**Hand-over after the visit: spray-painting cell**

The customer is a service company that runs coating shops on its clients' sites and builds its own lines. It needs a gantry spray-painting cell: a fixed portal with a six-axis arm and three guns, over a two-station turntable. One side is loaded while the other is sprayed. It will take 40 cells a year, and its own fitters look after them.

**Work**
- Small hanging parts, up to 100 mm long, 50 wide, 30 thick and 150 g, at least 50 to a load.
- Each gun faces its own group of parts, which spins at 30 rpm during spraying.
- Guns pass 150 to 200 mm from the nearest parts.
- Parts are hung by hand, between 0.85 and 1.15 m above the floor.
- Stations change places within 4 s.

**Arm**
- Payload 5 kg at the gun mounting, on top of the brackets that hold the guns.
- Tool flange to ISO 9409-1-40-4-M6.
- The gun path repeats within 1 mm.

**Site**
- Floor space 4.5 m wide and 3.4 m deep, turning table included.
- The portal, with the arm folded, goes in standing through a door 2.4 m high.
- The cell weighs less than 1.8 t. The floor takes M16 anchors.
- Solvent paint, so vapour is present in normal work: IEC 60079 applies to everything inside the booth.
- Each gun has its own paint and air lines. Fitters change them at every colour campaign, without opening any closed part of the machine.
- Booth, extraction, light curtains and the room for the control cabinet are the customer's.

**Who makes it**
A general machinery builder with machining, sheet-metal, welding, painting, assembly and electrical shops. Foundries, forges, moulders of plastics and rubber, extruders, platers, gear cutters, circuit-board assemblers and the usual drive and pneumatics dealers are within reach.

The designer's answer:

## What sixty spinning parts ask for

Three guns mean three carriers a station. Twenty hooks on each give 60 parts. At a radius of 201 mm the hooks stand 2π × 201 / 20 = 63 mm apart, enough for parts 50 wide.

The load cases are the arm stretched level with 5 kg at the guns, the loaded table starting and stopping, and a table that overruns its station.

## Where the arm hangs, and what passes the joints

The portal straddles the table. The guns work in front of the beam and people load behind it.

| Choice | Taken | Alternative, and why it loses |
|---|---|---|
| Arm mount | On the beam's front face | Under a beam at the 2.4 m limit, J2 is 690 mm above the hooks and near the beam's centreline. The guns then stop about 325 mm short of the parts. Moving the beam forward needs a wider portal, to clear the table |
| Spin drive | One motor a station, belts to the outer carriers | Six motors put 16 lines through the table's axis, not 8 |
| Lines to the table | They twist as it turns 180° and back | A slip ring adds sliding contacts in vapour, and both purge hoses need rotary unions |
| Paint and air lines | Outside the arm | Nine gun hoses and the five inner lines have a d² sum of 400 mm²; the J4 liner's bore squared is 324 |

The side mount puts J2 about 410 mm in front of the beam. At hook level the gun bar can reach 845 mm beyond J2, and needs about 385.

## A stiff portal from flat plate

The beam is a closed box, 590 × 300 mm in 6 mm plate. With 75 kg at 1 m its torsional shear is 740,000 / (2 × 171,700 × 6) = 0.36 MPa, so stiffness decides. The press brake takes 3 m, so a 2,960 mm channel is welded to two 360 mm end hoods. Webs under each column and stiffeners at its foot carry the load into the pedestal walls. The first natural frequency is estimated at 20 Hz.

A ground adapter plate, 24.8 mm thick, gives the arm a flat seat that welding can't distort.

## A table that reverses

A slewing ring with outside teeth carries a drum and two swing arms in 140 × 120 × 6 tube. About 70 kg at 790 mm from the arm's flange gives 542 N m / 112,000 mm³ = 5 MPa.

The loaded table holds about 260 J at 85°/s, or 236 kg m². On an overrun the drive adds 110 J. A 400 J shock absorber takes the 370 J against a 40 mm peg: 9 kN × 72 mm / 6,283 mm³ = 103 MPa. The absorber's 8% reserve rests on an estimated inertia without the motor's rotor; both must be worked out before release, and the index slowed or the absorber enlarged if it is used up.

The eight lines are gripped by two glands, 466 mm apart, and twist 90° each way.

The wheels are flat plates with four ribbed spokes. Each lifts off its spindle, and a vee in its hub finds the drive pin again. Upturned hook tips retain the work.

## Torque at each axis

| Axis | Motor × ratio, N m | Rated, N m | Needed, N m |
|---|---|---|---|
| J1 | 2.39 × 132 = 315 | 245 | 244* |
| J2 | 2.39 × 137 = 327 | 245 | 237* |
| J3 | 1.59 × 160 = 254 | 178 | 160* |
| J4, J5 | 0.48 × 91.7 = 44 | 29 | 27* |
| J6 | 0.48 × 50 = 24 | 16 | 0.5 kg m² × 32 rad/s² = 16 |
| Index | 4.77 × 140 = 668 | 600 | 236 × 1.7 rad/s² = 400 |
| Spin | 1.59 × 20 = 32 | 10 | 0.8 kg m² × 3.1 rad/s² = 2.5 |

*Weight alone, arm level, tool and 5 kg fitted; estimates to be tested.

J1 and J2 use cycloidal reducers; J3 to J6 use strain wave units. At J2, J3 and J5 a second bearing on the far side shares the tilt. J4 relies on its reducer's crossed rollers.

## Keeping vapour out and leads alive

Arm and swing arms are sealed and purged to IEC 60079-2, with pressure and flow switches. The index motor stands outside the purge, so it is flameproof. Brush rings and bare hook toes earth the work.

Five lines pass J4 in an 18 mm liner: 136 / 324 = 42% full. They are tied 425 mm apart, so 190° of turn is 447°/m, against torsion cable rated for 540.

The guns' lines start at a plate beside the base and run through three hinged clamps.

## Pieces for forty cells a year

Forty sets justify patterns and drilling jigs, but not dies.

| Pieces | Material | Process, and what it asks |
|---|---|---|
| Pedestals, columns, beam, stand, drum | S235 | Laser-cut, some folded or rolled, welded; ring seats milled after welding |
| Swing arms, crossbeams, drum tube | S235 box tube | Sawn, bored, drilled |
| Guard, door, caps, open side box | DC01 | Laser-cut, folded where needed |
| Wheels, hubs, hooks, ribs | 304 | Laser-cut, turned or bent; welded |
| Spindles | 304 | Turned, keyway milled |
| Base, turret, elbow, neck, forearm, wrist, side covers | A356 | Sand-cast: draft, 3 mm stock, openings for core prints |
| Cheeks, bridge | 6061-T6 | Milled |
| Nose, trunnions, quill | 6061-T6 | Turned |
| Arm lids, tie brackets | 5052-H32 | Laser-cut; brackets bent |
| Pinion | 42CrMo4 | Hobbed, hardened |
| Gaskets | Closed-cell foam | Laser-cut |

Motors, reducers, bearings, slewing ring, belts, mitre gears, seals, guns and fittings are bought.

## Assembly and service

1. Weld, paint and bolt up the portal. Anchor the stand and fit ring, index drive and drum.
2. Load the spin drives into the swing arms, then fit arms, crossbeams and wheels.
3. Build the arm on a bench from base to wrist. J2 and J3 slide in as cartridges.
4. Draw in the harness, close the covers, hoist the arm on, and set each axis by its notches.
5. Fit bar, guns and hoses; prove earth, purge and stops.

The stand's door opens onto sensors and glands. The harness runs through the J1 and J4 belts, so changing those means drawing its contacts from the sockets.

## Check against the brief

- **Load:** met, 60 parts. A 100 mm part clears the crossbeam by about 68 mm.
- **Spin, 30 rpm:** met. Above about 60 rpm, parts on neighbouring wheels swing out far enough to touch, and motor and gearbox can reach 120. A part knocked loose there could hit someone, so the servo drives cap both stations' spin at 40 rpm. Whether that cap must be safety-rated is for the risk assessment to settle.
- **Gun distance:** met: at 175 mm the bar stands about 385 mm beyond J2, and can reach 845. Guns and carriers share a 600 mm pitch, so each gun faces its own group.
- **Hanging height:** met, 1.0 m.
- **Station change:** met by calculation, 3.0 s with the ramp of 1.7 rad/s².
- **Payload, 5 kg:** to be tested. J1 has no reserve with the arm level, J2 3%, J4 and J5 7%, all before acceleration. The cycle's torques must be calculated; if they exceed the ratings, the tool must be lighter or the reducers larger. The supplier must confirm 245 N m and J1's tilting moment in a 147 mm unit.
- **Tool flange and M16 anchors:** met, four M6 on a 40 mm circle round a 25 mm pilot, and 18 mm anchor holes.
- **Repeatability, 1 mm:** to be tested.
- **Floor space:** met, 4.04 × 2.99 m over the hooks and about 3.05 m deep with parts swung out. Bare hooks pass the left column by 51 mm; hanging parts at full index speed leave about 20, to be tested; if they swing wider, the index must slow, with 1 s in hand.
- **Door:** met, 2.09 m to the top of the adapter plate.
- **Mass:** met on estimates of 1.35 to 1.55 t; to be weighed.
- **IEC 60079:** to be tested and certified. The arm's backup cell stays live without purge, so its circuit must first be proved intrinsically safe.
- **Line changes:** met, all gun lines are outside.
- **Other weak spots:** the slim posts leave room only for a small upper bearing, whose life under a one-sided load is still to be calculated. The controller must keep elbow and upper arm off base and turret near the end of J2's range. The cable supplier must confirm the torsion rating.

design.py (build123d, millimetres) builds the pieces and their assembly, and ends with product, the parts list, where each made piece names the folder of its shop programs. Its other words: bodies: what moves as one, the first standing still; joins: how the copies of a body hold; joints: a tree, each at 0 in the pose drawn; couples: gears, screws, belts and cables; cables: drawn only; order: each copy with the way it comes from, and how far; show: about six seconds of the product at work; stands: false if it is held, hung or bolted down; mounted: what a wall, door or bench holds; yearly: how many are made in a year; spec: the ratings, loads, sizes and flows of such a product; drives: what moves each axis; tools: tool points with their payload. Part 1 of 5:

FILE: design.py
"""Gantry spray-painting cell: a portal, a wall-mounted six-axis arm with three guns, and a two-station turntable."""

import math
from bisect import bisect
from collections import defaultdict, namedtuple
from contextlib import contextmanager
from functools import cache
from itertools import accumulate

from build123d import *


# ---------------------------------------------------------------- screws and fits
PITCH = {3: 0.5, 4: 0.7, 5: 0.8, 6: 1, 8: 1.25, 10: 1.5, 12: 1.75}
CLEAR = {3: 3.4, 4: 4.5, 5: 5.5, 6: 6.6, 8: 9, 10: 11, 12: 13.5}
HEAD = {3: 5.5, 4: 7, 5: 8.5, 6: 10, 8: 13, 10: 16, 12: 18}
COUNTERBORE = {3: 6, 4: 8, 5: 9.5, 6: 11, 12: 20}
HEX_KEY = {3: 2.5, 4: 3, 5: 4, 6: 5, 8: 6, 10: 8, 12: 10}
BUTTON = {3: (5.7, 2), 4: (7.6, 2.5), 5: (9.5, 3), 6: (10.5, 4), 8: (14, 5), 10: (17.5, 6)}  # head, key
LEAD_IN = 0.5
SLIP, TIGHT, NIP = 0.04, 0.06, 0.01  # off a spigot that slides in; on one that is pressed in; on a bearing's ring
FLOAT = 0.5  # behind a joint's second bearing, since the reducer's own locates the joint
DOWEL_SLOT, DOWEL_PLAY = 1, 0.02  # the room of a second dowel, along its slot and across it
GRIND = 0.2  # left in a bore that is ground after hardening
DRAFT, STOCK = 1.5, 3  # sand castings
PRINT = 25  # length of a core's print

# ---------------------------------------------------------------- portal
COLUMN_X = 1660
FOOT_W, FOOT_D, FOOT_T = 716, 960, 20
ANCHOR, ANCHOR_X, ANCHOR_PITCH = 18, 333, 240  # holes for M16 floor anchors
PEDESTAL_W, PEDESTAL_D, PEDESTAL_H = 616, 874, 470
PEDESTAL_WALL, FLANGE_T = 6, 15
PEDESTAL_WALL_H = PEDESTAL_H - FOOT_T - FLANGE_T
BEAM_L, BEAM_D, BEAM_H, BEAM_TOP, BEAM_Y = 3680, 590, 300, 2050, -135
BEAM_T, BEAM_BEND, HOOD_L = 6, 8, 360  # the brake is 3 m long: the ends are folded apart and welded on
BEAM_FRONT, BEAM_MID, BEAM_INSIDE = BEAM_Y - BEAM_D / 2, BEAM_TOP - BEAM_H / 2, BEAM_D - 2 * BEAM_T
CHANNEL_L = BEAM_L - 2 * HOOD_L
SILL_D = 220
DIAPHRAGM_X = (255, 850, CHANNEL_L / 2 - 20)
COLUMN_W, COLUMN_D, COLUMN_SIDE_T, COLUMN_FACE_T = 270, 230, 12, 5
COLUMN_H = BEAM_TOP - BEAM_T - PEDESTAL_H - 2 * FLANGE_T
STIFFENER_H = 350
COLUMN_FLANGE_W, COLUMN_FOOT_D, COLUMN_HEAD_Y = 340, 320, (-195, 146)
BOLT_ROW = [50 * k for k in range(-3, 4)]
FOOT_BOLTS = [(x, y) for y in (-140, 140) for x in BOLT_ROW]
HEAD_BOLTS = [(x, y) for y in (-175, -130, 130) for x in BOLT_ROW]
COVER_SCREW_H = [35 + 150 * k for k in range(10)]
COVER_SCREWS = [(side * (COLUMN_W - COLUMN_SIDE_T) / 2, h) for side in (-1, 1) for h in COVER_SCREW_H]
ADAPTER_W, ADAPTER_H, ADAPTER_T, ADAPTER_SINK = 474, 370, 24.8, 13
ADAPTER_BOLTS = [(0, 118), (0, -118), (185, 0), (-185, 0), (130, 100), (-130, 100), (130, -100), (-130, -100)]
BACKING = (430, 272, 15)
STOP_STRIP = (20, 170, 10)

# ---------------------------------------------------------------- turntable
TABLE_AT, TABLE_TURN = (-65, -620), -5
STAND_FOOT, STAND_FOOT_T, STAND_W, STAND_T = 600, 15, 340, 10
STAND_H, STAND_TOP_T, STAND_TOP_D, BRACKET_Y = 470, 20, 560, 450
STAND_TOP, STAND_WALL_H = STAND_H + STAND_TOP_T, STAND_H - STAND_FOOT_T
FOOT_GUSSET_AT, FOOT_GUSSET, TOP_GUSSET_AT, TOP_GUSSET = 95, (90, 150), 75, (55, 110)
STAND_SOCKETS, STAND_EARTH, SOCKET_HOLE = [(x, 45) for x in (-50, 0, 50)], (120, 45), 20
STAND_VALVE, STAND_SWITCH, STAND_FITTING, DRUM_EARTH = (-50, 110), (0, 110), (50, 110), (-120, 45)
DOOR_Z, DOOR, DOOR_WAY, DECK_WAY = 185, (170, 296), (130, 256), 240  # a hand goes through the door and up to the drum tube
DOOR_SCREWS = [(x, DOOR_Z + z) for x in (-75, 75) for z in (-125, 0, 125)]
MODULE, RING_TEETH, PINION_TEETH, BACKLASH = 5, 112, 32, 0.1  # off each gear's teeth
PINION_Y = MODULE * (RING_TEETH + PINION_TEETH) / 2
RING_BORE, RING_RACE, RING_H, RING_STEP, RING_INNER_PCD, RING_OUTER_PCD = 380, 450, 55, 10, 412, 500
RING_PILOT, RING_PLAY, RING_SEAT_D = 2, 0.15, 456  # both seats are faced after welding, each round a pilot
RING_Z = STAND_TOP - RING_PILOT
PINION_HUB, PINION_HUB_L, PINION_FACE, PINION_Z, PINION_RECESS = 60, 20, 52, 481, 56
INDEX_FRAME, INDEX_FLANGE, INDEX_L, INDEX_EAR, INDEX_PILOT, INDEX_PCD = 142, 175, 220, 15, 130, 200
INDEX_SHAFT, INDEX_SHAFT_L, INDEX_KEY, END_WASHER_T = 32, 58, 10, 4
PINION_SEAT = INDEX_SHAFT_L + 1  # the end washer bears on the pinion, clear of the shaft
GUARD_W, GUARD_H, GUARD_FRONT, GUARD_T, GUARD_BEND = 190, 70, 276, 2, 2
GUARD_SCREWS = [(x, -STAND_TOP_T / 2) for x in (-68, 68)]
PEG_R, PEG_D, PEG_L, TONGUE_W = 510, 40, 88, 90  # the stop peg stands on a tongue of the deck
STOP_BLOCK, STOP_DROP, BUFFER_Z = (70, 140, 30), 30, 562
BUFFER_D, BUFFER_L, BUFFER_ROD, BUFFER_SINK, BUFFER_GAP = 33, 108, 10, 10, 3
SENSOR_D, SENSOR_R, SENSOR_ENDS, SENSOR_GAP, FLAG_D = 12, 140, (-28, 32), 2, 20
FLAG_L = RING_Z + RING_STEP + RING_H - RING_PILOT - STAND_H - SENSOR_ENDS[1] - SENSOR_GAP
STRAP_W, STRAP_T, STRAP_Z, GLAND_D, GLAND_H, GLAND_THREAD = 64, 6, 54, 40, 32, 12
POWER_D, WRIST_POWER_D, ENCODER_D, PURGE_D, THIN_D = 7, 5, 5, 6, 3  # motor leads, purge hose, and earth wire or sense line
LOOM = {"power": POWER_D, "encoder": ENCODER_D, "thin": THIN_D, "purge": PURGE_D}  # two of each go up the table's axis
LOOM_PCD, TUBE_EARTH_Y = 20, 260
RETURN_LINE, RETURN_D = ("purge", -1), 10  # the near station's purge hose is the wider way back to the relief valve
DRUM_D, DRUM_T, DRUM_TOP, DRUM_FLOOR_D, DRUM_FLOOR_T, LID_T = 460, 5, 750, 535, 18, 4
DRUM_FLOOR = RING_Z + RING_STEP + RING_H
SHELL_Z = DRUM_FLOOR + DRUM_FLOOR_T
SHELL_H = DRUM_TOP - LID_T - SHELL_Z
TUBE_W, TUBE_T, TUBE_R = 140, 6, 10
BUFFER_STROKE = (TUBE_W - PEG_D) / 2 - BUFFER_GAP
ARM_H, ARM_Z, STUB_Y, ARM_END = 120, 650, 290, 1210
ARM_FLANGE = (214, 160, 15)
ARM_BOLTS = [(x, z) for x in (-90, 90) for z in (-55, 0, 55)]
ARM_START = STUB_Y + 2 * ARM_FLANGE[2]
ARM_TOP = ARM_Z + ARM_H / 2
CAP_FRAME_T, CAP_WAY, CAP_NOZZLE = 6, (98, 106), (0, -44)  # the swing arms are shut tight for the purge
CAP_SCREWS = [(x, z) for x in (-58, 58) for z in (-40, 40)]
WINDOW_PLAY = 0.5
WINDOW_Z = ARM_Z - SHELL_Z + WINDOW_PLAY  # the tube lies on the windows' sills
WINDOW_ANGLE = math.degrees(math.asin((TUBE_W / 2 + WINDOW_PLAY) / (DRUM_D / 2 - DRUM_T)))
STATION_Y, WHEEL_PITCH = 1110, 600
JOINT_D, JOINT_BORE, JOINT_T = 200, 120, 20
JOINT_DOWN = [(x, y) for x in (-28, 28) for y in (-83, 83)]
JOINT_UP = [(y, x) for x, y in JOINT_DOWN]
SPIN_BOX, SPIN_BOX_H, SPIN_PILOT, SPIN_PCD, SPIN_NECK = 90, 80, 60, 90, 85
COUPLING_D, COUPLING_L, COUPLING_HUB, TENON = 38, 40, 14, (9, 4.5)
CROSS_L, CROSS_H = 1442, 100
CROSS_TOP = ARM_TOP + JOINT_T + CROSS_H
ROLLER_X, ROLLER_D, ROLLER_SLIDE = 410, 30, 13
POST_SLIDE, HAND_HOLE, HAND_HOLES, BELT_WAY = 10, 90, [(-165, 0), (165, 0)], 100
PLUG_T = 4
BOX_X, BOX_Y, BOX_Z, BOX_T, BOX_BEND = -305, (165, 415), (582, 780), 3, 3
BOX_SCREWS = [(y, z) for y in (350, 390) for z in (620, 680)]
# posts and wheels, heights from the top of the crossbeam
POST_FLANGE_D, POST_FLANGE_T, POST_PCD, POST_BOSS, POST_BOSS_L = 120, 8, 96, 60, 18
POST_D, POST_BORE, POST_H = 40, 28, 135
LOWER_BEARING_Z = -15
SPINDLE_D, SPINDLE_COLLAR, SPINDLE_END, SPINDLE_TIP, SPINDLE_TOP = 20, 25, 15, 18, 228
Spindle = namedtuple("Spindle", "foot key_l")
IDLE_SPINDLE, DRIVE_SPINDLE, SPINDLE_KEY, KEY_TOP = Spindle(-81, 56), Spindle(-93, 70), 5, -21.5  # keys to DIN 6885 A
COUPLING_Z = TUBE_T + JOINT_T + CROSS_H + DRIVE_SPINDLE.foot + COUPLING_HUB - COUPLING_L  # its foot, over the gearbox
SPIN_BELT_Z = (-31, -61)
WHEEL_D, WHEEL_RIM, WHEEL_T, WHEEL_TOP, SPOKE_W, WHEEL_CENTRE = 425, 30, 6, 235, 42, 110
RIB_H, RIB_T = 18, 3
HUB_D, HUB_L, PIN_D, PIN_SLOT, PIN_VEE = 30, 40, 5, 19, 13
PIN_Z = WHEEL_TOP - WHEEL_T - HUB_L + PIN_SLOT - PIN_D / 2
HOOKS, HOOK_R, HOOK_W, HOOK_T, HOOK_DROP, HOOK_TOE, HOOK_BEND = 20, 201, 14, 3, 64, 30, 5
HOOK_TIP = 15  # it keeps the work on at full spin
WHEEL_TURN = {"near": -12, "far": 48}

# ---------------------------------------------------------------- bought drives
Servo = namedtuple("Servo", "frame stator brake_d brake cap_d cap pilot pilot_h pcd m ear shaft shaft_l key")
SERVO_150 = Servo(40, 59, 36, 26, 34, 18, 30, 2.5, 46, 3, 6, 8, 25, 3)
SERVO_500 = Servo(60, 70, 52, 30, 46, 22, 50, 3, 70, 4, 8, 14, 30, 5)
SERVO_750 = Servo(80, 71, 62, 30, 46, 22, 70, 3, 90, 5, 8, 19, 35, 6)
SERVO_1000 = Servo(130, 120, 124, 42, 110, 23, 110, 6, 145, 8, 12, 22, 55, 8)
Reducer = namedtuple("Reducer", "od flange pcd n m body depth face hub hub_pcd hub_n hub_m bore shaft back_pcd")
LARGE = Reducer(147, 11, 132, 12, 5, 115, 32.5, 25, 97, 72, 16, 5, 36, 44, 99)  # the cycloidal units share the outline of strain wave size 32
MEDIUM = Reducer(95, 8, 84, 8, 3, 74, 25.5, 19, 62, 42, 8, 4, 21, 26, 64)
SMALL = Reducer(84, 7, 74, 8, 3, 64, 26, 19, 45, 34, 8, 3, 0, 14, 0)
HUB_PILOT = 3  # how far a link's recess grips a reducer's hub
INPUT_D, INPUT_L, INPUT_PCD = 34, 6, 27.5  # pulley flange of the medium reducer
Pulley = namedtuple("Pulley", "pitch teeth width bore hub hub_l key m")
J1_DRIVER, J1_DRIVEN = Pulley(5, 40, 20, 19, 40, 8, 6, 5), Pulley(5, 44, 20, 44, 62, 8, 6, 5)
WRIST_DRIVER, WRIST_DRIVEN = Pulley(3, 24, 12, 8, 20, 6, 3, 3), Pulley(3, 44, 12, 21, 0, 0, 0, 3)
SPIN_PULLEY = Pulley(5, 30, 20, 15, 34, 8, 5, 5)
Belt = namedtuple("Belt", "first second teeth width")
J1_BELT, SPIN_BELT = Belt(J1_DRIVEN, J1_DRIVER, 104, 15), Belt(SPIN_PULLEY, SPIN_PULLEY, 270, 15)
J4_BELT, J5_BELT, J6_BELT = Belt(WRIST_DRIVEN, WRIST_DRIVER, 62, 9), Belt(WRIST_DRIVEN, WRIST_DRIVER, 132, 9), Belt(WRIST_DRIVER, WRIST_DRIVER, 122, 9)
BELT_LAND, BELT_BACK = 0.115, 0.235  # inside and outside the pitch line, in pitches
KEY_RISE, KEY_PLAY = {3: 1.2, 5: 2, 6: 2.5, 8: 3, 10: 3}, 0.3
MITRE_MODULE, MITRE_TEETH, MITRE_FACE, MITRE_HUB, MITRE_BORE, MITRE_BACK, MITRE_SCREW = 1.25, 20, 6, 22, 8, 25, 21
MESH_SHIM, SMALL_KEY = 0.5, (3, 12)  # a shim between each gear and its shoulder sets the mesh
Ring = namedtuple("Ring", "bore od width")
B6204, B6804, B6900, B6810, B100 = Ring(20, 47, 14), Ring(20, 32, 7), Ring(10, 22, 6), Ring(50, 65, 7), Ring(100, 116, 8)
J4_SEAL, J5_SEAL, J6_SEAL = Ring(80, 100, 10), Ring(100, 120, 12), Ring(50, 85, 8)
J4_SLEEVE = Ring(78, 80, 10)

# ---------------------------------------------------------------- arm
# Each link has Z along it and Y along J2, J3 and J5; X of the base points at the floor.
J1_HEIGHT, J2_X, J2_Z, UPPER_L, J4_X, FOREARM_L = 1800, 15, 385, 200, -45, 625
POSE = {"J1": 0, "J2": 19, "J3": 89, "J4": 0, "J5": -89, "J6": 0}
# The short fork ends the range of J5; the controller's zones keep arm and tool off base, beam and table.
RANGE = {"J1": (-170, 170), "J2": (-65, 120), "J3": (-85, 135), "J4": (-190, 190), "J5": (-125, 125), "J6": (-360, 360)}
BASE_H, BASE_R, BASE_BACK, BASE_HALF, BASE_STEP_X, BASE_STEP_Z, BASE_WALL = 280, 103, -207, 100, -105, 150, 10
TRUNK_HALF, TRUNK_FRONT = 76, 76
BASE_FOOT_HALF, BASE_FOOT_FRONT, BASE_FOOT_T, BASE_SEAT = 104, 85, 21, 17
BASE_BOLTS = [(x, y) for x in (-68, 68) for y in (-88, 88)]
BASE_DOWELS = [(0, -88), (0, 88)]
FLOOR_X, FLOOR_SIZE, FLOOR_WAY, FLOOR_SINK, SHEET_T = -66, (244, 134), (224, 104), 7, 3
FLOOR_SCREWS = [(x, y) for x in (-105, 0, 105) for y in (-60, 60)]
BOARD_AT, BOARD_SIZE, BOARD_POST = (-10, -75), (70, 50, 1.6), 8  # on the connector panel
BOARD_HOLES, BOARD_PLUGS = [(x, y) for x in (-31, 31) for y in (-21, 21)], [(-12, -17), (12, -17)]
CELL_Y, CELL_PEGS = 8, [(-23.2, 6), (23.2, -6)]
PANEL_Z, PANEL_SIZE, PANEL_WAY = 136, (184, 236), (154, 206)
PANEL_SCREWS = [(y, z) for y in (-84, 84) for z in (-105, 0, 105)] + [(0, -110), (0, 110)]
SOCKETS, VALVE, SWITCH, ARM_SOCKET_HOLE = {"power": (52, -32), "encoder": (52, -80)}, (58, 84), (-29, 36), 36
PANEL_EARTH, LUG_T, LUG_L, LUG_H = (57, 12), 1, 13, 10
PURGE_INLET, FITTING_HOLE, NOZZLE_L = (-60, -2), 12, 30
J1_MOTOR_X, J1_BELT_Z, J1_POST_L, J1_PLATE, HATCH = -155, 213, 80, (82, 130, 10), (102, 186, 6)
J1_POSTS = [(x, y) for x in (-20, 20) for y in (-54, 54)]
HATCH_SCREWS = [(x, y) for x in (-35, 35) for y in (-83, 83)]
TURRET_Z, TURRET_FOOT_R, BARREL_R, LINK_HALF = 283, 92, 82, 80
J1_HUB_Z = TURRET_Z - LARGE.face
HUB_WALL = 9  # under the heads of a large reducer's hub screws
J1_STOP_R, J1_STOP_PIN, J1_STOP_SLEEVE = 112, (12, 40), (22, 18)  # they meet the turret's pin just past each end of the range
J1_STOP_TURN, BASE_DECK_X = 143, -101  # the stop stands in the deck behind the turret, out of the way of upper arm and elbow
TURRET_PIN, TURRET_PIN_R, TURRET_PIN_Z, PIN_TIGHT = (14, 45), 72, 296, 0.04
DRIVE_SEAT, DRIVE_RECESS, MOTOR_PLATE_T = 72, 152, 12
ROOM_Y = (-58, 54)  # between the side walls of turret and elbow
TRUNNION_D, TRUNNION_T, TRUNNION_PCD, TRUNNION_BORE, TRUNNION_WAY = 136, 10, 122, 90, 108
Cheek = namedtuple("Cheek", "root_r end_r length inner floor rim screws")
ARM_CHEEK = Cheek(84, 80, UPPER_L, 82, 94, 110, [(0, -74), (0, 270), (73.5, 25), (-73.5, 25), (70.5, 175), (-70.5, 175)])
WRIST_CHEEK = Cheek(34, 70, 195, LINK_HALF, 88, 100, [(0, 60), (0, -185), (60, -14), (-60, -14), (60, -88), (-60, -88)])
CHEEK_WALL, COVER_H, COVER_WALL, COVER_EDGE, COVER_SINK = 6, 17, 3.5, 11, 9
GASKET_FREE, GASKET_T, SHIM_D = 1.5, 1, 8  # closed-cell foam, squeezed down to a shim ring at each screw
BRIDGE_AT, BRIDGE = (-62, 90), (40, 20)
BRIDGE_SCREWS = [(BRIDGE_AT[0] + x, BRIDGE_AT[1]) for x in (-7, 11)]
ELBOW_LEAN, ELBOW_CORNER, ELBOW_FRONT, ELBOW_MOUTH, NECK_X = -13, 40, 120, 124, -28
ELBOW_HATCH, ELBOW_HATCH_WAY, ELBOW_HATCH_Z = (76, 104), (48, 72), -77
ELBOW_HATCH_SCREWS = [(x, y) for x in (-30, 30) for y in (-44, 44)]
NECK_SCREWS = [(NECK_X + x, y) for x in (-64, 64) for y in (-62, 62)]
NECK_DOWELS = [(NECK_X - 70, 46), (NECK_X + 70, -46)]
NECK_SEAT, WAIST, J4_SEAT, J4_POST_L = 134, 265, 240, 25
NECK_ROWS = [(117, -113, 56, -80, 80, 8), (137, -112, 53, -79, 79, 6), (172, -111, 39, -73, 73, 3.2), (215, -110, 25, -67, 67, 2.2), (268, -108, 18, -63, 63, 2)]
NECK_ROOM = [(115, -103, 42, -68, 68, 2.2), (172, -101, 30, -63, 63, 2.1), (226, -99, 14, -56, 56, 2)]
FOREARM_ROWS = [(256, -63, 63, -63, 63, 2), (305, -65, 65, -65, 65, 2.1), (360, -73, 71, -74, 74, 3), (408, -80, 73, -80, 80, 6), (435, -78, 73, -83, 83, 8), (530, -71, 71, -83, 83, 8)]
FOREARM_ROOM = [(276, -55, 55, -55, 55, 2), (305, -59, 59, -59, 59, 2.1), (360, -65, 65, -67, 67, 3), (408, -66, 66, -69, 69, 6.5), (509, -65, 64, -69, 69, 9)]
FOREARM_END, FOREARM_FACET, FOREARM_MOUTH, FOREARM_LID = 517, -72, 84, 114
FOREARM_BEVEL_X, FOREARM_BEVEL = 66, 8  # two edges of its end are milled back, clear of the nose at the ends of J5's range
LID_NOZZLE = (-32, 32)
FOREARM_LID_SCREWS = [(x, y) for x in (-48, 48) for y in (-48, 48)]
SPOT_D, MEDIUM_WALL = 50, 10  # under the heads of a medium reducer's hub screws
# the fork, from the wrist's centre
WRIST_WINDOW_Z, WRIST_WINDOW, WRIST_BELT_TURN = -145, (92, 46), 9
CHEEK_SCREWS = [(x, z) for x in (-53, 53) for z in (-166, -120)]
CHEEK_DOWELS = [(-20, -115), (-33, -177)]
WRIST_PLATE, WRIST_PLATE_SLOTS = (42, 72, 4), [(0, -29), (0, 29)]
WRIST_R, WRIST_HALF, NOSE_D, NOSE_END = 66, 77, 94, 150
WRIST_WALL, AIR_WAY = 6, 20
J5_SEAT, J6_SEAT, FLANGE_FACE = 62, 90, 153
WRIST_BELT_Y = J5_SEAT + MEDIUM.depth + INPUT_L + WRIST_DRIVEN.width / 2
QUILL_D, QUILL_T, QUILL_PCD, QUILL_WAY, QUILL_NOSE, QUILL_END = 100, 8, 86, 72, 28, 85.5
CASE_R, CASE_TOP, CASE_ENDS, CASE_BORE, CASE_FLOOR, J6_NECK = 20, 30, (-18, 38), 30, 3, 28  # the mitre gears' grease case
GREASE_Z, GREASE_PLUG = 5, 16
FLANGE_D, FLANGE_PCD, FLANGE_PILOT, FLANGE_PIN = 50, 40, 25, 6  # ISO 9409-1-40-4-M6
Liner = namedtuple("Liner", "d tube bore length grip collar")
J1_LINER, WRIST_LINER, COLLAR_T = Liner(34, 33, 30, 124, 7, 39), Liner(21, 19.8, 18, 64, MEDIUM_WALL, 24), 2
NOTCH, NOTCH_R, J1_NOTCH_TURN = (14, 4, 5), {"J1": 87, "J2": 81, "J3": 81, "J4": 64, "J5": 67, "J6": 51}, 30

GROMMET_HOLE, BRACKET_T = 40, 6
SADDLE, SADDLE_SCREWS = Pos(-20, -ARM_CHEEK.floor, 78) * Rot(90, 0, 17), [(-22, 0), (22, 0)]
BUNDLE_D, GRIP_SLEEVE = 14.2, Ring(14, 18, 20)  # the five lines that pass J4, and the rubber that pads them under their ties
ELBOW_GRIP_Z, FOREARM_GRIP_Z = -30, 415  # where they are tied on the axis of J4
GRIP_PAD, GRIP_WEB, GRIP_SLOT, GRIP_TIES = 24, 10, (16, 4), (-4.5, 4.5)
GRIP_BEND, GRIP_EDGE, GRIP_X = 4, 6, GRIP_SLEEVE.od / 2 + SHEET_T
Grip = namedtuple("Grip", "root pad turn screws")  # a bent bracket: its foot's ends, its pad's middle, the bundle's angle to the foot
ELBOW_GRIP = Grip((-16, 16), (-ELBOW_GRIP_Z, DRIVE_SEAT - LARGE.depth - MOTOR_PLATE_T), 0, [(16, -10), (16, 10)])
FOREARM_GRIP = Grip((-39, -23), (0, FOREARM_END + GASKET_T - FOREARM_GRIP_Z), 90, [(16, -31), (32, -31)])

# ---------------------------------------------------------------- tool
HOLDER_D, HOLDER_BORE, HOLDER_FLOOR, HOLDER_END = 60, 52, 10, 228
STEM_D, STEM_BORE, STEM_SPIGOT, STEM_END, STEM_PINCH = 30, 16, 12, 352, 345
BAR_Z, BAR_D, BAR_WALL, BAR_ENDS, BAR_SEAT = 328, 20, 2, (-648, 612), 20.25
GUN_Y = [-30 + k * WHEEL_PITCH for k in (-1, 0, 1)]
GUN_TURN, GUN_BODY = -19, (32, 36)
CLAMP_W, CLAMP_FOOT, CLAMP_FOOT_T, CLAMP_SEAT, CLAMP_TOP, CLAMP_BODY, CLAMP_PINCH, SLIT = 24, 52, 6, 17, -24, 28, -17, 1.5
GUN_SCREWS = [(0, -21), (0, 21)]

# ---------------------------------------------------------------- hoses: each gun has its own lines, outside the arm and away from its motors
Hose = namedtuple("Hose", "d finish row radius turn tied port")  # its place on the hose plate, in the bundle, beside the bar and on the gun
HOSES = {"paint": Hose(6, "white plastic", 145, 7.6, -30, (-0.8, 3.1), 32), "air": Hose(6, "white plastic", 170, 7.6, 30, (-0.8, -3.1), 14),
         "trigger": Hose(4, "white plastic", 195, 2.4, 0, (3.2, 0), -4), "earth": Hose(THIN_D, "tin", 220, 9.4, 0, (3.6, -3.5), -21)}
HOSE_PLATE, HOSE_PLATE_T, HOSE_COLUMNS, HOSE_PLATE_SCREWS = (45, 180, 130, 235), 4, (105, 130, 155), [(65, 150), (65, 215)]
HOSE_CLAMP, HOSE_CLAMP_H, HOSE_STUD = Ring(22, 28, 15), 20, 12
TIE_Y, TIE_R, TIE_TURN, TIED_D, TIE = [(-140, -320, -500), (), (120, 280, 440)], 14, 39, 13, (4.8, 1.2)


# ================================================================ modelling helpers
UP, DOWN = (Align.CENTER, Align.CENTER, Align.MIN), (Align.CENTER, Align.CENTER, Align.MAX)
CUT = Mode.SUBTRACT


def polar(r, angle):
    return r * math.cos(math.radians(angle)), r * math.sin(math.radians(angle))


def circle_of(pcd, count, start=0.0):
    """Points of a bolt circle."""
    return [polar(pcd / 2, start + 360 * k / count) for k in range(count)]


def shifted(points, a, b):
    return [(u + a, v + b) for u, v in points]


def on(way, level, points=((0, 0),)):
    """Places on the face at that level which looks along way ("+X" to "-Z"); points give the other two coordinates."""
    k = "XYZ".index(way[1])
    out = tuple((1 if way[0] == "+" else -1) * (i == k) for i in range(3))
    return [Location(Plane((*p[:k], level, *p[k:]), (0, 1, 0) if k == 0 else (1, 0, 0), out)) for p in points]


def at(way, level, point=(0, 0)):
    return on(way, level, [point])[0]


def rod(d, z0, z1, place=Location(), mode=Mode.ADD):
    with Locations(place * Pos(0, 0, z0)):
        Cylinder(d / 2, z1 - z0, align=UP, mode=mode)


def block(x0, x1, y0, y1, z0, z1, mode=Mode.ADD):
    with Locations((x0, y0, z0)):
        Box(x1 - x0, y1 - y0, z1 - z0, align=Align.MIN, mode=mode)


def holes(places, d, depth):
    with Locations(*places):
        Cylinder(d / 2, depth, align=DOWN, mode=CUT)


def tapped(places, m, depth):
    """Blind threads, drilled three pitches deeper."""
    holes(places, m, depth)
    holes(places, m - PITCH[m], depth + 3 * PITCH[m])


def counterbored(places, m, sink, depth):
    holes(places, COUNTERBORE[m], sink)
    holes(places, CLEAR[m], depth)


def outline(points, radius=0.0):
    """A polygon with rounded corners."""
    area = sum(a[0] * b[1] - a[1] * b[0] for a, b in zip(points, [*points[1:], points[0]]))
    with BuildSketch() as sketch:
        Polygon(*(points if area > 0 else points[::-1]), align=None)
        if radius:
            fillet(sketch.vertices(), radius)
    return sketch.sketch


def rounded(w, h, radius, centre=(0, 0)):
    return outline(shifted([(-w / 2, -h / 2), (w / 2, -h / 2), (w / 2, h / 2), (-w / 2, h / 2)], *centre), radius)


def spun(points, place=Location(), mode=Mode.ADD):
    """A body of revolution about the place's z, from (radius, z) corners."""
    add(place * Solid.revolve((Plane.XZ * outline(points)).face(), 360, Axis.Z), mode=mode)


def seat(place, d, depth):
    """A bore with a lead-in."""
    spun([(0, 0), (d / 2 + LEAD_IN, 0), (d / 2, -LEAD_IN), (d / 2, -depth), (0, -depth)], place, CUT)


def turned(start, outside, inside=(), lead=LEAD_IN):
    """A stepped round piece along z from start; each step is (diameter, the z where it ends). Edges get a lead-in."""
    def side(steps):
        return [(d / 2, z) for (d, end), begin in zip(steps, [start, *(s[1] for s in steps)]) for z in (begin, end)]
    corners = [Vector(p) for p in side(outside) + side(inside or [(0, outside[-1][1])])[::-1]]
    points = []
    for a, b, c in zip([corners[-1], *corners], corners, [*corners[1:], corners[0]]):
        broken = b.X > 0 and (b - a).cross(c - b).Z > 0 and min((b - a).length, (c - b).length) > 2.4 * lead
        points += [b + (a - b).normalized() * lead, b + (c - b).normalized() * lead] if broken else [b]
    spun([(p.X, p.Y) for p in points])


def slots(place, points, length, width, depth, turn=0):
    with BuildSketch() as sketch:
        with Locations(*points):
            SlotOverall(length, width, rotation=turn)
    extrude(place * sketch.sketch, -depth, mode=CUT)


def drawn(profile, half, edge=0.0, back=None):
    """A cast body: an outline in X and Z, drawn with draft to both sides of the parting at Y = 0."""
    with BuildPart() as cast:
        extrude(Plane.XZ * profile, back or half, taper=DRAFT)
        add(mirror(extrude(Plane.XZ * profile, half, taper=DRAFT, mode=Mode.PRIVATE), Plane.XZ, mode=Mode.PRIVATE))
        if edge:
            faces = cast.faces().sort_by(Axis.Y)
            fillet(faces[0].edges() + faces[-1].edges(), edge)
    return cast.part


def core_print(place, d, z0, z1):
    """A round neck of a core that runs out into its print, tapered to leave the sand."""
    slope = math.tan(math.radians(2))
    spun([(0, z0), (d / 2, z0), (d / 2 - slope * (z1 - z0), z1), (0, z1 + slope * d / 2)], place)


def rib_section(draft, z, x0, x1, y0, y1, n):
    """A link's outline at z; n is 2 for an ellipse and 8 for a rounded square. Its flanks have draft from Y = 0."""
    edges = []
    for side in (1, -1):
        turns = [k * math.pi / 400 for k in range(401)]
        fine = [Vector((x0 + x1) / 2 + side * (x1 - x0) / 2 * math.copysign(abs(math.cos(t)) ** (2 / n), math.cos(t)),
                       (y0 + y1) / 2 + side * (y1 - y0) / 2 * (math.sin(t) ** (2 / n) if 0 < k < 400 else 0), z) for k, t in enumerate(turns)]
        fine = [v - Vector((2 * v.X - x0 - x1) / (x1 - x0) * abs(v.Y) * math.tan(math.radians(draft)), 0) for v in fine]
        run = [0, *accumulate((b - a).length for a, b in zip(fine, fine[1:]))]
        spots = [(bisect(run, s := run[-1] * k / 16) - 1, s) for k in range(1, 16)]
        points = [fine[0], *(fine[i] + (fine[i + 1] - fine[i]) * ((s - run[i]) / (run[i + 1] - run[i])) for i, s in spots), fine[-1]]
        edges.append(Edge.make_spline(points, [Vector(0, way * side * run[-1] / 16, 0) for way in (1, -1)], parameters=list(range(17)), scale=False))
    return Wire(edges)


def flowing(rows, count=14, draft=0.0, edge=0.0):
    """A smooth solid along Z through rows (z, x0, x1, y0, y1, n), lofted at even steps so that it doesn't bulge."""
    rates = [[(v - u) / (b[0] - a[0]) for u, v in zip(a, b)] for a, b in zip(rows, rows[1:])]
    slopes = [rates[0], *([2 * p * q / (p + q) if p * q > 0 else 0 for p, q in zip(a, b)] for a, b in zip(rates, rates[1:])), rates[-1]]
    ribs = []
    for i in range(count):
        z = rows[0][0] + i * (rows[-1][0] - rows[0][0]) / (count - 1)
        k = min(bisect([r[0] for r in rows], z), len(rows) - 1) - 1
        h = rows[k + 1][0] - rows[k][0]
        t = (z - rows[k][0]) / h
        ribs.append(rib_section(draft, *((1 + 2 * t) * (1 - t) ** 2 * a + t * (1 - t) ** 2 * h * p + t * t * (3 - 2 * t) * b + t * t * (t - 1) * h * q
                                  for a, b, p, q in zip(rows[k], rows[k + 1], slopes[k], slopes[k + 1]))))
    solid = Solid.make_loft(ribs)
    return solid.fillet(edge, solid.faces().sort_by(Axis.Z)[-1].edges()) if edge else solid


def gear_outline(teeth):
    """Involute teeth at 20 degrees, the first on +x."""
    r = MODULE * teeth / 2
    base, root, tip = r * math.cos(math.radians(20)), r - 1.25 * MODULE, r + MODULE

    def half(radius):
        unwound = [math.tan(a) - a for a in (math.radians(20), math.acos(min(base / radius, 1)))]
        return math.degrees((math.pi * MODULE / 2 - BACKLASH) / (2 * r) + unwound[0] - unwound[1])
    foot = max(base, root + MODULE / 2) if base > root else root
    radii = [foot + (tip - foot) * f for f in (0, 0.1, 0.3, 0.6, 1)]
    flare = math.degrees(0.38 * MODULE / root) * (foot > root)  # the hob's fillet
    edges = []
    for k in range(teeth):
        turn, step = 360 * k / teeth, 360 / teeth
        for side in (-1, 1):
            edges.append(Edge.make_spline([Vector(polar(q, turn + side * half(q))) for q in radii]))
            if foot > root:
                edges.append(Edge.make_spline([Vector(polar(root + (foot - root) * f * f, turn + side * (half(foot) + flare * (1 - f) ** 1.6))) for f in (0, 0.25, 0.5, 0.75, 1)]))
        edges.append(Edge.make_three_point_arc(*(polar(tip, turn + side * half(tip)) for side in (-1, 0, 1))))
        edges.append(Edge.make_three_point_arc(*(polar(root, turn + a) for a in (half(foot) + flare, step / 2, step - half(foot) - flare))))
    return Face(Wire(edges))


def key_on(d, key, z0, z1):
    """The key of a bought shaft, toward +x."""
    block(0, d / 2 + KEY_RISE[key], -key / 2, key / 2, z0, z1)


def key_seat(d, key, length, z):
    slots(at("+X", d / 2), [(0, z)], length, key, key - KEY_RISE[key], 90)


def keyed_bore(d, key, z0, z1):
    rod(d, z0, z1, mode=CUT)
    if key:  # DIN 6885
        block(0, d / 2 + KEY_RISE[key] + KEY_PLAY, -key / 2, key / 2, z0, z1, CUT)


# ================================================================ portal
def make_pedestal_foot():
    with BuildPart() as foot:
        with BuildSketch():
            RectangleRounded(FOOT_W, FOOT_D, 25)
            RectangleRounded(PEDESTAL_W - 70, PEDESTAL_D - 70, 30, mode=CUT)
            with GridLocations(2 * ANCHOR_X, ANCHOR_PITCH, 2, 3):
                Circle(ANCHOR / 2, mode=CUT)
        extrude(amount=FOOT_T)
    return foot.part


def make_pedestal_side():
    with BuildPart() as side:
        Box(PEDESTAL_D, PEDESTAL_WALL_H, PEDESTAL_WALL, align=UP)
    return side.part


def make_pedestal_end():
    with BuildPart() as end:
        Box(PEDESTAL_W - 2 * PEDESTAL_WALL, PEDESTAL_WALL_H, PEDESTAL_WALL, align=UP)
    return end.part


def make_pedestal_top():
    with BuildPart() as top:
        with BuildSketch():
            Rectangle(PEDESTAL_W, PEDESTAL_D)
            Circle(80, mode=CUT)
        extrude(amount=FLANGE_T)
        holes(on("+Z", FLANGE_T, FOOT_BOLTS), 10, FLANGE_T)
    return top.part


def make_column_foot():
    with BuildPart() as foot:
        with BuildSketch():
            RectangleRounded(COLUMN_FLANGE_W, COLUMN_FOOT_D, 8)
            Circle(80, mode=CUT)
        extrude(amount=FLANGE_T)
        holes(on("+Z", FLANGE_T, FOOT_BOLTS), CLEAR[10], FLANGE_T)
    return foot.part


def make_column_head():
    front, back = COLUMN_HEAD_Y
    with BuildPart() as head:
        extrude(rounded(COLUMN_FLANGE_W, back - front, 8, (0, (front + back) / 2)), FLANGE_T)
        holes(on("+Z", FLANGE_T), 160, FLANGE_T)
        holes(on("+Z", FLANGE_T, HEAD_BOLTS), 10, FLANGE_T)
    return head.part


def make_column_side():
    half = COLUMN_D / 2 - COLUMN_FACE_T
    with BuildPart() as side:
        block(-half, half, 0, COLUMN_H, 0, COLUMN_SIDE_T)
        tapped(on("-X", -half, [(h, COLUMN_SIDE_T / 2) for h in COVER_SCREW_H]), 5, 10)
    return side.part


def make_column_stiffener():
    half = COLUMN_W / 2 - COLUMN_SIDE_T
    with BuildPart() as stiffener:  # a pair closes the column's lower end, along the rows of its foot's bolts
        block(-half, half, 0, STIFFENER_H, 0, COLUMN_SIDE_T)
    return stiffener.part


def make_column_back():
    with BuildPart() as back:
        block(-COLUMN_W / 2, COLUMN_W / 2, 0, COLUMN_H, 0, COLUMN_FACE_T)
    return back.part


def make_column_cover():
    with BuildPart() as cover:
        block(-COLUMN_W / 2 - 1, COLUMN_W / 2 + 1, 1, COLUMN_H - 1, 0, COLUMN_FACE_T)
        holes(on("+Z", COLUMN_FACE_T, COVER_SCREWS), CLEAR[5], COLUMN_FACE_T)
    return cover.part


def beam_section(inset, height):
    """The beam's outline that far inside its skin, hanging from its top."""
    with BuildSketch() as sketch:
        with Locations((0, -inset)):
            Rectangle(BEAM_D - 2 * inset, height - inset, align=(Align.CENTER, Align.MAX))
        fillet(sketch.vertices().group_by(Axis.Y)[-1], BEAM_BEND + BEAM_T - inset)
    return sketch.sketch


def folded_channel(length):
    extrude(Plane.YZ * beam_section(0, BEAM_H), length / 2, both=True)
    extrude(Plane.YZ * beam_section(BEAM_T, BEAM_H), length / 2, both=True, mode=CUT)


def make_beam_channel():
    with BuildPart() as channel:
        folded_channel(CHANNEL_L)
        holes(on("-Y", -BEAM_D / 2, shifted(ADAPTER_BOLTS, 0, -BEAM_H / 2)), CLEAR[12], BEAM_T)
    return channel.part


def make_beam_hood():
    with BuildPart() as hood:
        folded_channel(HOOD_L)
        holes(on("+Z", 0, shifted(HEAD_BOLTS, 0, -BEAM_Y)), CLEAR[10], BEAM_T)
    return hood.part


def make_beam_floor():
    with BuildPart() as floor:
        Box(CHANNEL_L, BEAM_INSIDE, BEAM_T, align=UP)
    return floor.part


def make_beam_sill():
    with BuildPart() as sill:  # closes the hood in front of the column
        Box(HOOD_L - BEAM_T, SILL_D, BEAM_T, align=UP)
    return sill.part


def make_beam_end():
    with BuildPart() as end:
        extrude(beam_section(BEAM_T, BEAM_H), BEAM_T)
    return end.part


def make_diaphragm():
    with BuildPart() as diaphragm:
        extrude(beam_section(BEAM_T, BEAM_H - BEAM_T), BEAM_T)
        extrude(rounded(BEAM_D - 130, BEAM_H - 120, 60, (0, -BEAM_H / 2)), BEAM_T, mode=CUT)
    return diaphragm.part


def make_backing_plate():
    with BuildPart() as plate:
        Box(*BACKING, align=UP)
        holes(on("+Z", BACKING[2], ADAPTER_BOLTS), 12, BACKING[2])
    return plate.part


def make_stop_strip():
    with BuildPart() as strip:
        Box(*STOP_STRIP, align=UP)
    return strip.part


def under_base(points):
    return on("+Z", ADAPTER_T, [(y, J1_HEIGHT - BEAM_MID - x) for x, y in points])


def make_adapter_plate():
    with BuildPart() as plate:
        extrude(rounded(ADAPTER_W, ADAPTER_H, 10), ADAPTER_T)
        counterbored(on("+Z", ADAPTER_T, ADAPTER_BOLTS), 12, ADAPTER_SINK, ADAPTER_T)
        holes(under_base(BASE_BOLTS), 12, ADAPTER_T)
        holes(under_base(BASE_DOWELS), 8, ADAPTER_T)
        tapped(under_base(HOSE_PLATE_SCREWS), 6, 14)
    return plate.part


def make_hose_plate():
    with BuildPart() as plate:  # the lines from the paint and air regulators end here
        extrude(span(*HOSE_PLATE, 8), HOSE_PLATE_T)
        holes(on("+Z", HOSE_PLATE_T, HOSE_PLATE_SCREWS), CLEAR[6], HOSE_PLATE_T)
        for line, hose in HOSES.items():
            holes(on("+Z", HOSE_PLATE_T, [(x, hose.row) for x in HOSE_COLUMNS]), CLEAR[6] if line == "earth" else FITTING_HOLE + 0.4, HOSE_PLATE_T)
    return plate.part


# ================================================================ turntable
def make_stand_foot():
    with BuildPart() as foot:
        with BuildSketch():
            RectangleRounded(STAND_FOOT, STAND_FOOT, 4)
            RectangleRounded(STAND_W - 60, STAND_W - 60, 20, mode=CUT)
            with GridLocations(STAND_FOOT - 90, STAND_FOOT - 90, 2, 2):  # floor anchors
                Circle(ANCHOR / 2, mode=CUT)
        extrude(amount=STAND_FOOT_T)
    return foot.part


def make_stand_side():
    half, h = STAND_W / 2, STAND_WALL_H
    with BuildPart() as side:  # it runs on as the bracket of the index drive
        extrude(outline([(-half, 0), (half, 0), (half, h - 130), (half + 50, h - 75), (BRACKET_Y - 35, h - 55), (BRACKET_Y, h - 10), (BRACKET_Y, h), (-half, h)]), STAND_T)
    return side.part


def make_door_side():
    with BuildPart() as side:
        add(make_stand_side())
        extrude(rounded(*DOOR_WAY, 30, (0, DOOR_Z)), STAND_T, mode=CUT)
        holes(on("+Z", STAND_T, DOOR_SCREWS), 6, STAND_T)
    return side.part


def make_stand_door():
    with BuildPart() as door:
        extrude(rounded(*DOOR, 10, (0, DOOR_Z)), SHEET_T)
        holes(on("+Z", SHEET_T, DOOR_SCREWS), CLEAR[6], SHEET_T)
    return door.part


def make_stand_front():
    with BuildPart() as front:
        block(STAND_T - STAND_W / 2, STAND_W / 2 - STAND_T, 0, STAND_WALL_H, 0, STAND_T)
    return front.part


def make_stand_back():
    with BuildPart() as back:
        add(make_stand_front())
        holes(on("+Z", STAND_T, [*STAND_SOCKETS, STAND_VALVE]), SOCKET_HOLE + 0.4, STAND_T)
        holes(on("+Z", STAND_T, [STAND_SWITCH, STAND_FITTING]), FITTING_HOLE + 0.4, STAND_T)
        holes(on("+Z", STAND_T, [STAND_EARTH, DRUM_EARTH]), CLEAR[6], STAND_T)
    return back.part


def make_cable_strap():
    with BuildPart() as strap:  # its gland grips the table's lines below their twist
        Box(STAND_W - 2 * STAND_T, STRAP_W, STRAP_T, align=UP)
        holes(on("+Z", STRAP_T), GLAND_D + 0.5, STRAP_T)
    return strap.part


def gusset(out, high):
    with BuildPart() as plate:
        extrude(outline([(0, 0), (out, 0), (out, 15), (20, high), (0, high)]), STAND_T)
    return plate.part


def make_foot_gusset():
    return gusset(*FOOT_GUSSET)


def make_top_gusset():
    return gusset(*TOP_GUSSET)


SENSORS = [polar(SENSOR_R, a) for a in (0, 180)]
INDEX_BOLTS = circle_of(INDEX_PCD, 4, 45)
RING_BOLTS = circle_of(RING_INNER_PCD, 12)
DRUM_BOLTS = [p for p in circle_of(RING_OUTER_PCD, 18, 10) if abs(p[0]) > TUBE_W / 2]
FIXTURE_HOLES = circle_of(360, 4, 45)  # they hold the drum while its seat is milled


def make_stand_top():
    with BuildPart() as top:
        with BuildSketch():
            Circle(STAND_TOP_D / 2)
            Rectangle(STAND_W + 20, BRACKET_Y, align=(Align.CENTER, Align.MIN))
            SlotCenterPoint((0, PEG_R / 2), (0, PEG_R), TONGUE_W)
            Circle(DECK_WAY / 2, mode=CUT)
        extrude(amount=STAND_TOP_T)
        with BuildSketch(Plane.XY.offset(STAND_TOP_T)):  # the slewing ring's seat
            Circle(RING_SEAT_D / 2)
            Circle((RING_BORE - RING_PLAY) / 2, mode=CUT)
        extrude(amount=-RING_PILOT, mode=CUT)
        holes(on("+Z", STAND_TOP_T, [(0, PINION_Y)]), INDEX_PILOT, STAND_TOP_T)
        holes(on("+Z", STAND_TOP_T, RING_BOLTS), 10, STAND_TOP_T)
        holes(on("+Z", STAND_TOP_T, shifted(INDEX_BOLTS, 0, PINION_Y)), CLEAR[10], STAND_TOP_T)
        holes(on("+Z", STAND_TOP_T, SENSORS), SENSOR_D, STAND_TOP_T)  # M12 x 1
        tapped(on("+Y", BRACKET_Y, shifted(GUARD_SCREWS, 0, STAND_TOP_T)), 6, 12)
    return top.part


def make_stop_block():
    w, h, t = STOP_BLOCK
    with BuildPart() as stop:  # it carries a buffer on the swing arm's side, and meets the peg at the end of the stroke
        Box(w, h, t)
        holes(on("+Z", t / 2, [(0, STOP_DROP - h / 2)]), BUFFER_D, t)  # M33 x 1.5
    return stop.part

def make_pinion_guard():
    corner, back = GUARD_BEND + GUARD_T, BRACKET_Y + GUARD_T
    with BuildPart() as guard:  # its sides stand on the deck, and its back is screwed to the deck's edge
        side = Plane((-GUARD_W / 2, GUARD_FRONT, GUARD_H), (1, 0, 0), (0, 1, 0))
        extrude(side * angle_section(GUARD_W / 2, GUARD_H, GUARD_T, GUARD_BEND), back - corner - GUARD_T - GUARD_FRONT)
        mirror(about=Plane.YZ)
        rear = Plane((0, back, GUARD_H), (0, -1, 0), (1, 0, 0))
        extrude(rear * angle_section(3 * corner, GUARD_H + STAND_TOP_T, GUARD_T, GUARD_BEND), GUARD_W / 2 - corner - GUARD_T, both=True)
        holes(on("+Y", back, GUARD_SCREWS), CLEAR[6], GUARD_T)
        block(-TONGUE_W / 2 - 1, TONGUE_W / 2 + 1, BRACKET_Y, back, -STAND_TOP_T, 1, CUT)
    return guard.part


def pinion_blank():
    top = PINION_HUB_L + PINION_FACE
    with BuildPart() as blank:
        turned(0, [(PINION_HUB, PINION_HUB_L), (MODULE * (PINION_TEETH + 2), top)], [(INDEX_SHAFT - GRIND, PINION_SEAT), (PINION_RECESS, top)], 0.3)
    return blank.part


def make_pinion():
    with BuildPart() as pinion:
        rod(PINION_HUB, 0, PINION_HUB_L)
        extrude(Pos(0, 0, PINION_HUB_L) * gear_outline(PINION_TEETH), PINION_FACE, dir=(0, 0, 1))
        keyed_bore(INDEX_SHAFT, INDEX_KEY, 0, PINION_HUB_L + PINION_FACE)
        rod(PINION_RECESS, PINION_SEAT, PINION_HUB_L + PINION_FACE, mode=CUT)
    return pinion.part


def make_drum_floor():
    with BuildPart() as floor:  # it lies seat up
        rod(DRUM_FLOOR_D, 0, DRUM_FLOOR_T)
        rod(RING_RACE - RING_PLAY, 0, DRUM_FLOOR_T + RING_PILOT)
        rod(DECK_WAY, 0, DRUM_FLOOR_T + RING_PILOT, mode=CUT)
        holes(on("+Z", DRUM_FLOOR_T, DRUM_BOLTS), CLEAR[10], DRUM_FLOOR_T)
        holes(on("-Z", 0, FIXTURE_HOLES), CLEAR[8], DRUM_FLOOR_T + RING_PILOT)
    return floor.part


def make_drum_shell():
    with BuildPart() as shell:
        with BuildSketch():
            Circle(DRUM_D / 2)
            Circle(DRUM_D / 2 - DRUM_T, mode=CUT)
        extrude(amount=SHELL_H)
        for turn in (90, 270):  # windows for the drum tube
            wedge = outline([(0, 0), polar(DRUM_D, turn - WINDOW_ANGLE), polar(DRUM_D, turn + WINDOW_ANGLE)])
            extrude(Pos(0, 0, WINDOW_Z) * wedge, ARM_H / 2 + WINDOW_PLAY, both=True, mode=CUT)
    return shell.part


def make_drum_lid():
    with BuildPart() as lid:
        rod(DRUM_D, 0, LID_T)
    return lid.part


def make_stop_peg():
    with BuildPart() as peg:
        rod(PEG_D, 0, PEG_L)
    return peg.part


def make_sensor_flag():
    with BuildPart() as flag:
        rod(FLAG_D, 0, FLAG_L)
    return flag.part


def box_tube(plane, high, length):
    extrude(plane * rounded(TUBE_W, high, TUBE_R), length)
    extrude(plane * rounded(TUBE_W - 2 * TUBE_T, high - 2 * TUBE_T, TUBE_R - TUBE_T), length, mode=CUT)


def make_drum_tube():
    with BuildPart() as tube:
        box_tube(Plane.XZ.offset(-STUB_Y), ARM_H, 2 * STUB_Y)
        holes(on("-Z", -ARM_H / 2), GLAND_D + 0.5, TUBE_T)
        holes(on("+X", TUBE_W / 2, [(TUBE_EARTH_Y, 0)]), CLEAR[6], TUBE_T)
    return tube.part


def tube_flange(hole):
    w, h, t = ARM_FLANGE
    with BuildPart() as flange:
        with BuildSketch():
            RectangleRounded(w, h, 6)
            RectangleRounded(TUBE_W - 30, ARM_H - 30, 15, mode=CUT)
        extrude(amount=t)
        holes(on("+Z", t, ARM_BOLTS), hole, t)
    return flange.part


def make_drum_flange():
    return tube_flange(10)


def make_arm_flange():
    return tube_flange(CLEAR[10])


def make_swing_arm():
    with BuildPart() as arm:
        box_tube(Plane.XZ.offset(-ARM_END), ARM_H, ARM_END - ARM_START)
        holes(on("+Z", ARM_H / 2, [(0, STATION_Y)]), SPIN_PILOT, TUBE_T)
        holes(on("+Z", ARM_H / 2, shifted(circle_of(SPIN_PCD, 4, 45), 0, STATION_Y)), CLEAR[6], TUBE_T)
        holes(on("+Z", ARM_H / 2, shifted(JOINT_DOWN, 0, STATION_Y)), 6, TUBE_T)
        holes(on("-X", -TUBE_W / 2, shifted(BOX_SCREWS, 0, -ARM_Z)), 5, TUBE_T)
    return arm.part


def make_cap_frame():
    with BuildPart() as frame:  # the spin drive goes in through it
        with BuildSketch():
            RectangleRounded(TUBE_W, ARM_H, TUBE_R)
            RectangleRounded(*CAP_WAY, 4, mode=CUT)
        extrude(amount=CAP_FRAME_T)
        holes(on("+Z", CAP_FRAME_T, CAP_SCREWS), 4, CAP_FRAME_T)
    return frame.part


def make_cap_gasket():
    return foam_gasket(rounded(TUBE_W, ARM_H, TUBE_R), rounded(*CAP_WAY, 4), CAP_SCREWS)


def make_arm_cap():
    with BuildPart() as cap:
        extrude(rounded(TUBE_W, ARM_H, TUBE_R), SHEET_T)
        holes(on("+Z", SHEET_T, [*CAP_SCREWS, CAP_NOZZLE]), CLEAR[4], SHEET_T)
    return cap.part


def make_joint_ring():
    with BuildPart() as ring:
        with BuildSketch():
            Circle(JOINT_D / 2)
            Circle(JOINT_BORE / 2, mode=CUT)
        extrude(amount=JOINT_T)
        holes(on("+Z", JOINT_T, JOINT_DOWN + JOINT_UP), CLEAR[6], JOINT_T)
    return ring.part


def pitch_radius(pulley):
    return pulley.pitch * pulley.teeth / (2 * math.pi)


ROLLERS = [(side * ROLLER_X, side * (pitch_radius(SPIN_PULLEY) + BELT_BACK * SPIN_PULLEY.pitch + ROLLER_D / 2)) for side in (-1, 1)]


def make_crossbeam():
    with BuildPart() as beam:
        box_tube(Plane.YZ.offset(-CROSS_L / 2), CROSS_H, CROSS_L)
        seat(at("+Z", CROSS_H / 2), POST_BOSS, TUBE_T)
        slots(at("+Z", CROSS_H / 2), [(-WHEEL_PITCH, 0), (WHEEL_PITCH, 0)], POST_BOSS + POST_SLIDE, POST_BOSS, TUBE_T)  # the outer posts slide to tighten their belts
        for x in (-WHEEL_PITCH, 0, WHEEL_PITCH):
            holes(on("+Z", CROSS_H / 2, shifted(circle_of(POST_PCD, 4, 45), x, 0)), 6, TUBE_T)
        slots(at("+Z", CROSS_H / 2), ROLLERS, ROLLER_SLIDE + CLEAR[8], CLEAR[8], TUBE_T, 90)  # the guide rollers are set against the belts here
        holes(on("-Z", -CROSS_H / 2), BELT_WAY, TUBE_T)  # here the belts pass round the foot of the drive spindle
        holes(on("-Z", -CROSS_H / 2, HAND_HOLES), HAND_HOLE, TUBE_T)
        holes(on("-Z", -CROSS_H / 2, JOINT_UP), 6, TUBE_T)
    return beam.part


def angle_section(a, b, thick, bend):
    """A strip bent square: legs a along +x and b along +y, from its outer corner."""
    with BuildSketch() as sketch:
        Polygon((0, 0), (a, 0), (a, thick), (thick, thick), (thick, b), (0, b), align=None)
        fillet(sketch.vertices().sort_by_distance((thick, thick, 0))[0], bend)
        fillet(sketch.vertices().sort_by_distance((0, 0, 0))[0], bend + thick)
    return sketch.sketch


TRAY_W, BOX_D, BOX_H = -TUBE_W / 2 - 2 * BOX_T - BOX_X, BOX_Y[1] - BOX_Y[0], BOX_Z[1] - BOX_Z[0]
BOX_CORNER = 25
BOX_NOTCH = (BOX_Y[1] - ARM_START - 15, DRUM_TOP + 3 - BOX_Z[0])  # the inner wall steps over the flanges and the drum


def tray_cutout():
    """What the drum and the arm's flanges take out of the blue box's floor, from its outer rear corner."""
    with BuildSketch() as sketch:
        with Locations((-BOX_X, -BOX_Y[1])):
            Circle(DRUM_D / 2 + 8)
            Rectangle(ARM_FLANGE[0] + 10, 2 * ARM_START + 30)
    return sketch.sketch


def make_box_tray():
    with BuildPart() as tray:
        extrude(Plane.XZ.offset(BOX_T) * angle_section(TRAY_W, BOX_H, BOX_T, BOX_BEND), BOX_D - BOX_T)
        chamfer(tray.edges().filter_by(Axis.X).group_by(Axis.Z)[-1].sort_by(Axis.Y)[0], BOX_CORNER)
        extrude(tray_cutout(), BOX_T, mode=CUT)
    return tray.part


def make_box_back():
    with BuildPart() as back:  # from its inner rear corner
        extrude(Rot(0, 0, 180) * angle_section(-TUBE_W / 2 - BOX_X, BOX_D, BOX_T, BOX_BEND), BOX_H)
        block(-BOX_T, 0, -BOX_D, -BOX_NOTCH[0], 0, BOX_NOTCH[1], CUT)
        holes(on("+X", 0, shifted(BOX_SCREWS, -BOX_Y[1], -BOX_Z[0])), CLEAR[5], BOX_T)
    return back.part


def post_flange_blank():
    with BuildPart() as flange:
        turned(-POST_BOSS_L, [(POST_BOSS - 0.1, 0), (POST_FLANGE_D, POST_FLANGE_T)], [(B6204.od - 6, LOWER_BEARING_Z), (B6204.od - NIP, POST_FLANGE_T)])
    return flange.part


def make_post_flange():
    with BuildPart() as flange:
        add(post_flange_blank())
        slots(at("+Z", POST_FLANGE_T), circle_of(POST_PCD, 4, 45), POST_SLIDE + CLEAR[6], CLEAR[6], POST_FLANGE_T)
    return flange.part


def make_post_tube():
    start = LOWER_BEARING_Z + B6204.width
    with BuildPart() as tube:  # its foot holds the lower bearing's outer ring down
        turned(start, [(B6204.od + TIGHT, POST_FLANGE_T), (POST_D, POST_H)], [(B6204.od - 7, start + 2), (POST_BORE, POST_H - B6804.width), (B6804.od - NIP, POST_H)])
    return tube.part


def spindle_blank(size):
    with BuildPart() as shaft:
        turned(size.foot, [(SPINDLE_END, LOWER_BEARING_Z - 4), (SPINDLE_D + NIP, LOWER_BEARING_Z + B6204.width),
                           (SPINDLE_COLLAR, POST_H - B6804.width), (SPINDLE_D + NIP, POST_H + 10), (SPINDLE_TIP - 0.1, SPINDLE_TOP)])
    return shaft.part


def spindle(size):
    with BuildPart() as shaft:
        add(spindle_blank(size))
        key_seat(SPINDLE_END, SPINDLE_KEY, size.key_l, KEY_TOP - size.key_l / 2)
        holes(on("+X", SPINDLE_D / 2, [(0, PIN_Z)]), PIN_D, SPINDLE_D)
    return shaft.part


def make_spindle():
    return spindle(IDLE_SPINDLE)


def make_drive_spindle():
    return spindle(DRIVE_SPINDLE)


def make_wheel():
    with BuildPart() as wheel:
        with BuildSketch() as plan:
            Circle(WHEEL_D / 2)
            Circle(WHEEL_D / 2 - WHEEL_RIM, mode=CUT)
            Circle(WHEEL_CENTRE / 2)
            for turn in (0, 90):
                Rectangle(WHEEL_D - WHEEL_RIM, SPOKE_W, rotation=turn)
            fillet([v for wire in plan.face().inner_wires() for v in wire.vertices()], 8)
            Circle(HUB_D / 2 - 1.8, mode=CUT)
        extrude(amount=WHEEL_T)
    return wheel.part


def make_spoke_rib():
    end = WHEEL_D / 2 - WHEEL_RIM
    with BuildPart() as rib:
        extrude(outline([(HUB_D / 2, 0), (HUB_D / 2, -RIB_H), (end - RIB_H, -RIB_H), (end, -RIB_H / 3), (end, 0)]), RIB_T)
    return rib.part


def hub_blank():
    with BuildPart() as hub:
        turned(-HUB_L, [(HUB_D, 0), (HUB_D - 4, WHEEL_T)], [(SPINDLE_TIP, WHEEL_T)])
    return hub.part


def make_wheel_hub():
    with BuildPart() as hub:
        add(hub_blank())
        block(-HUB_D, HUB_D, -PIN_D / 2 - 0.1, PIN_D / 2 + 0.1, -HUB_L, PIN_SLOT - HUB_L, CUT)  # it sits on the drive pin
        # a vee and a gable leave two points, so that the wheel's weight turns it onto the pin from any angle
        extrude(Plane.YZ * outline([(-PIN_VEE, -HUB_L), (PIN_VEE, -HUB_L), (0, PIN_VEE - HUB_L)]), HUB_D, both=True, mode=CUT)
        for x in (-PIN_SLOT, PIN_SLOT):
            extrude(Plane.XZ * outline([(0, -HUB_L), (x, -HUB_L), (x, PIN_SLOT - HUB_L)]), HUB_D, both=True, mode=CUT)
    return hub.part


def make_hook():
    with BuildPart() as hook:
        extrude(Plane.XZ * angle_section(HOOK_TOE / 2, HOOK_DROP, HOOK_T, HOOK_BEND), HOOK_W / 2, both=True)
        extrude(Plane((HOOK_TOE, 0, 0), (-1, 0, 0), (0, 1, 0)) * angle_section(HOOK_TOE / 2, HOOK_TIP, HOOK_T, HOOK_BEND), HOOK_W / 2, both=True)
    return hook.part
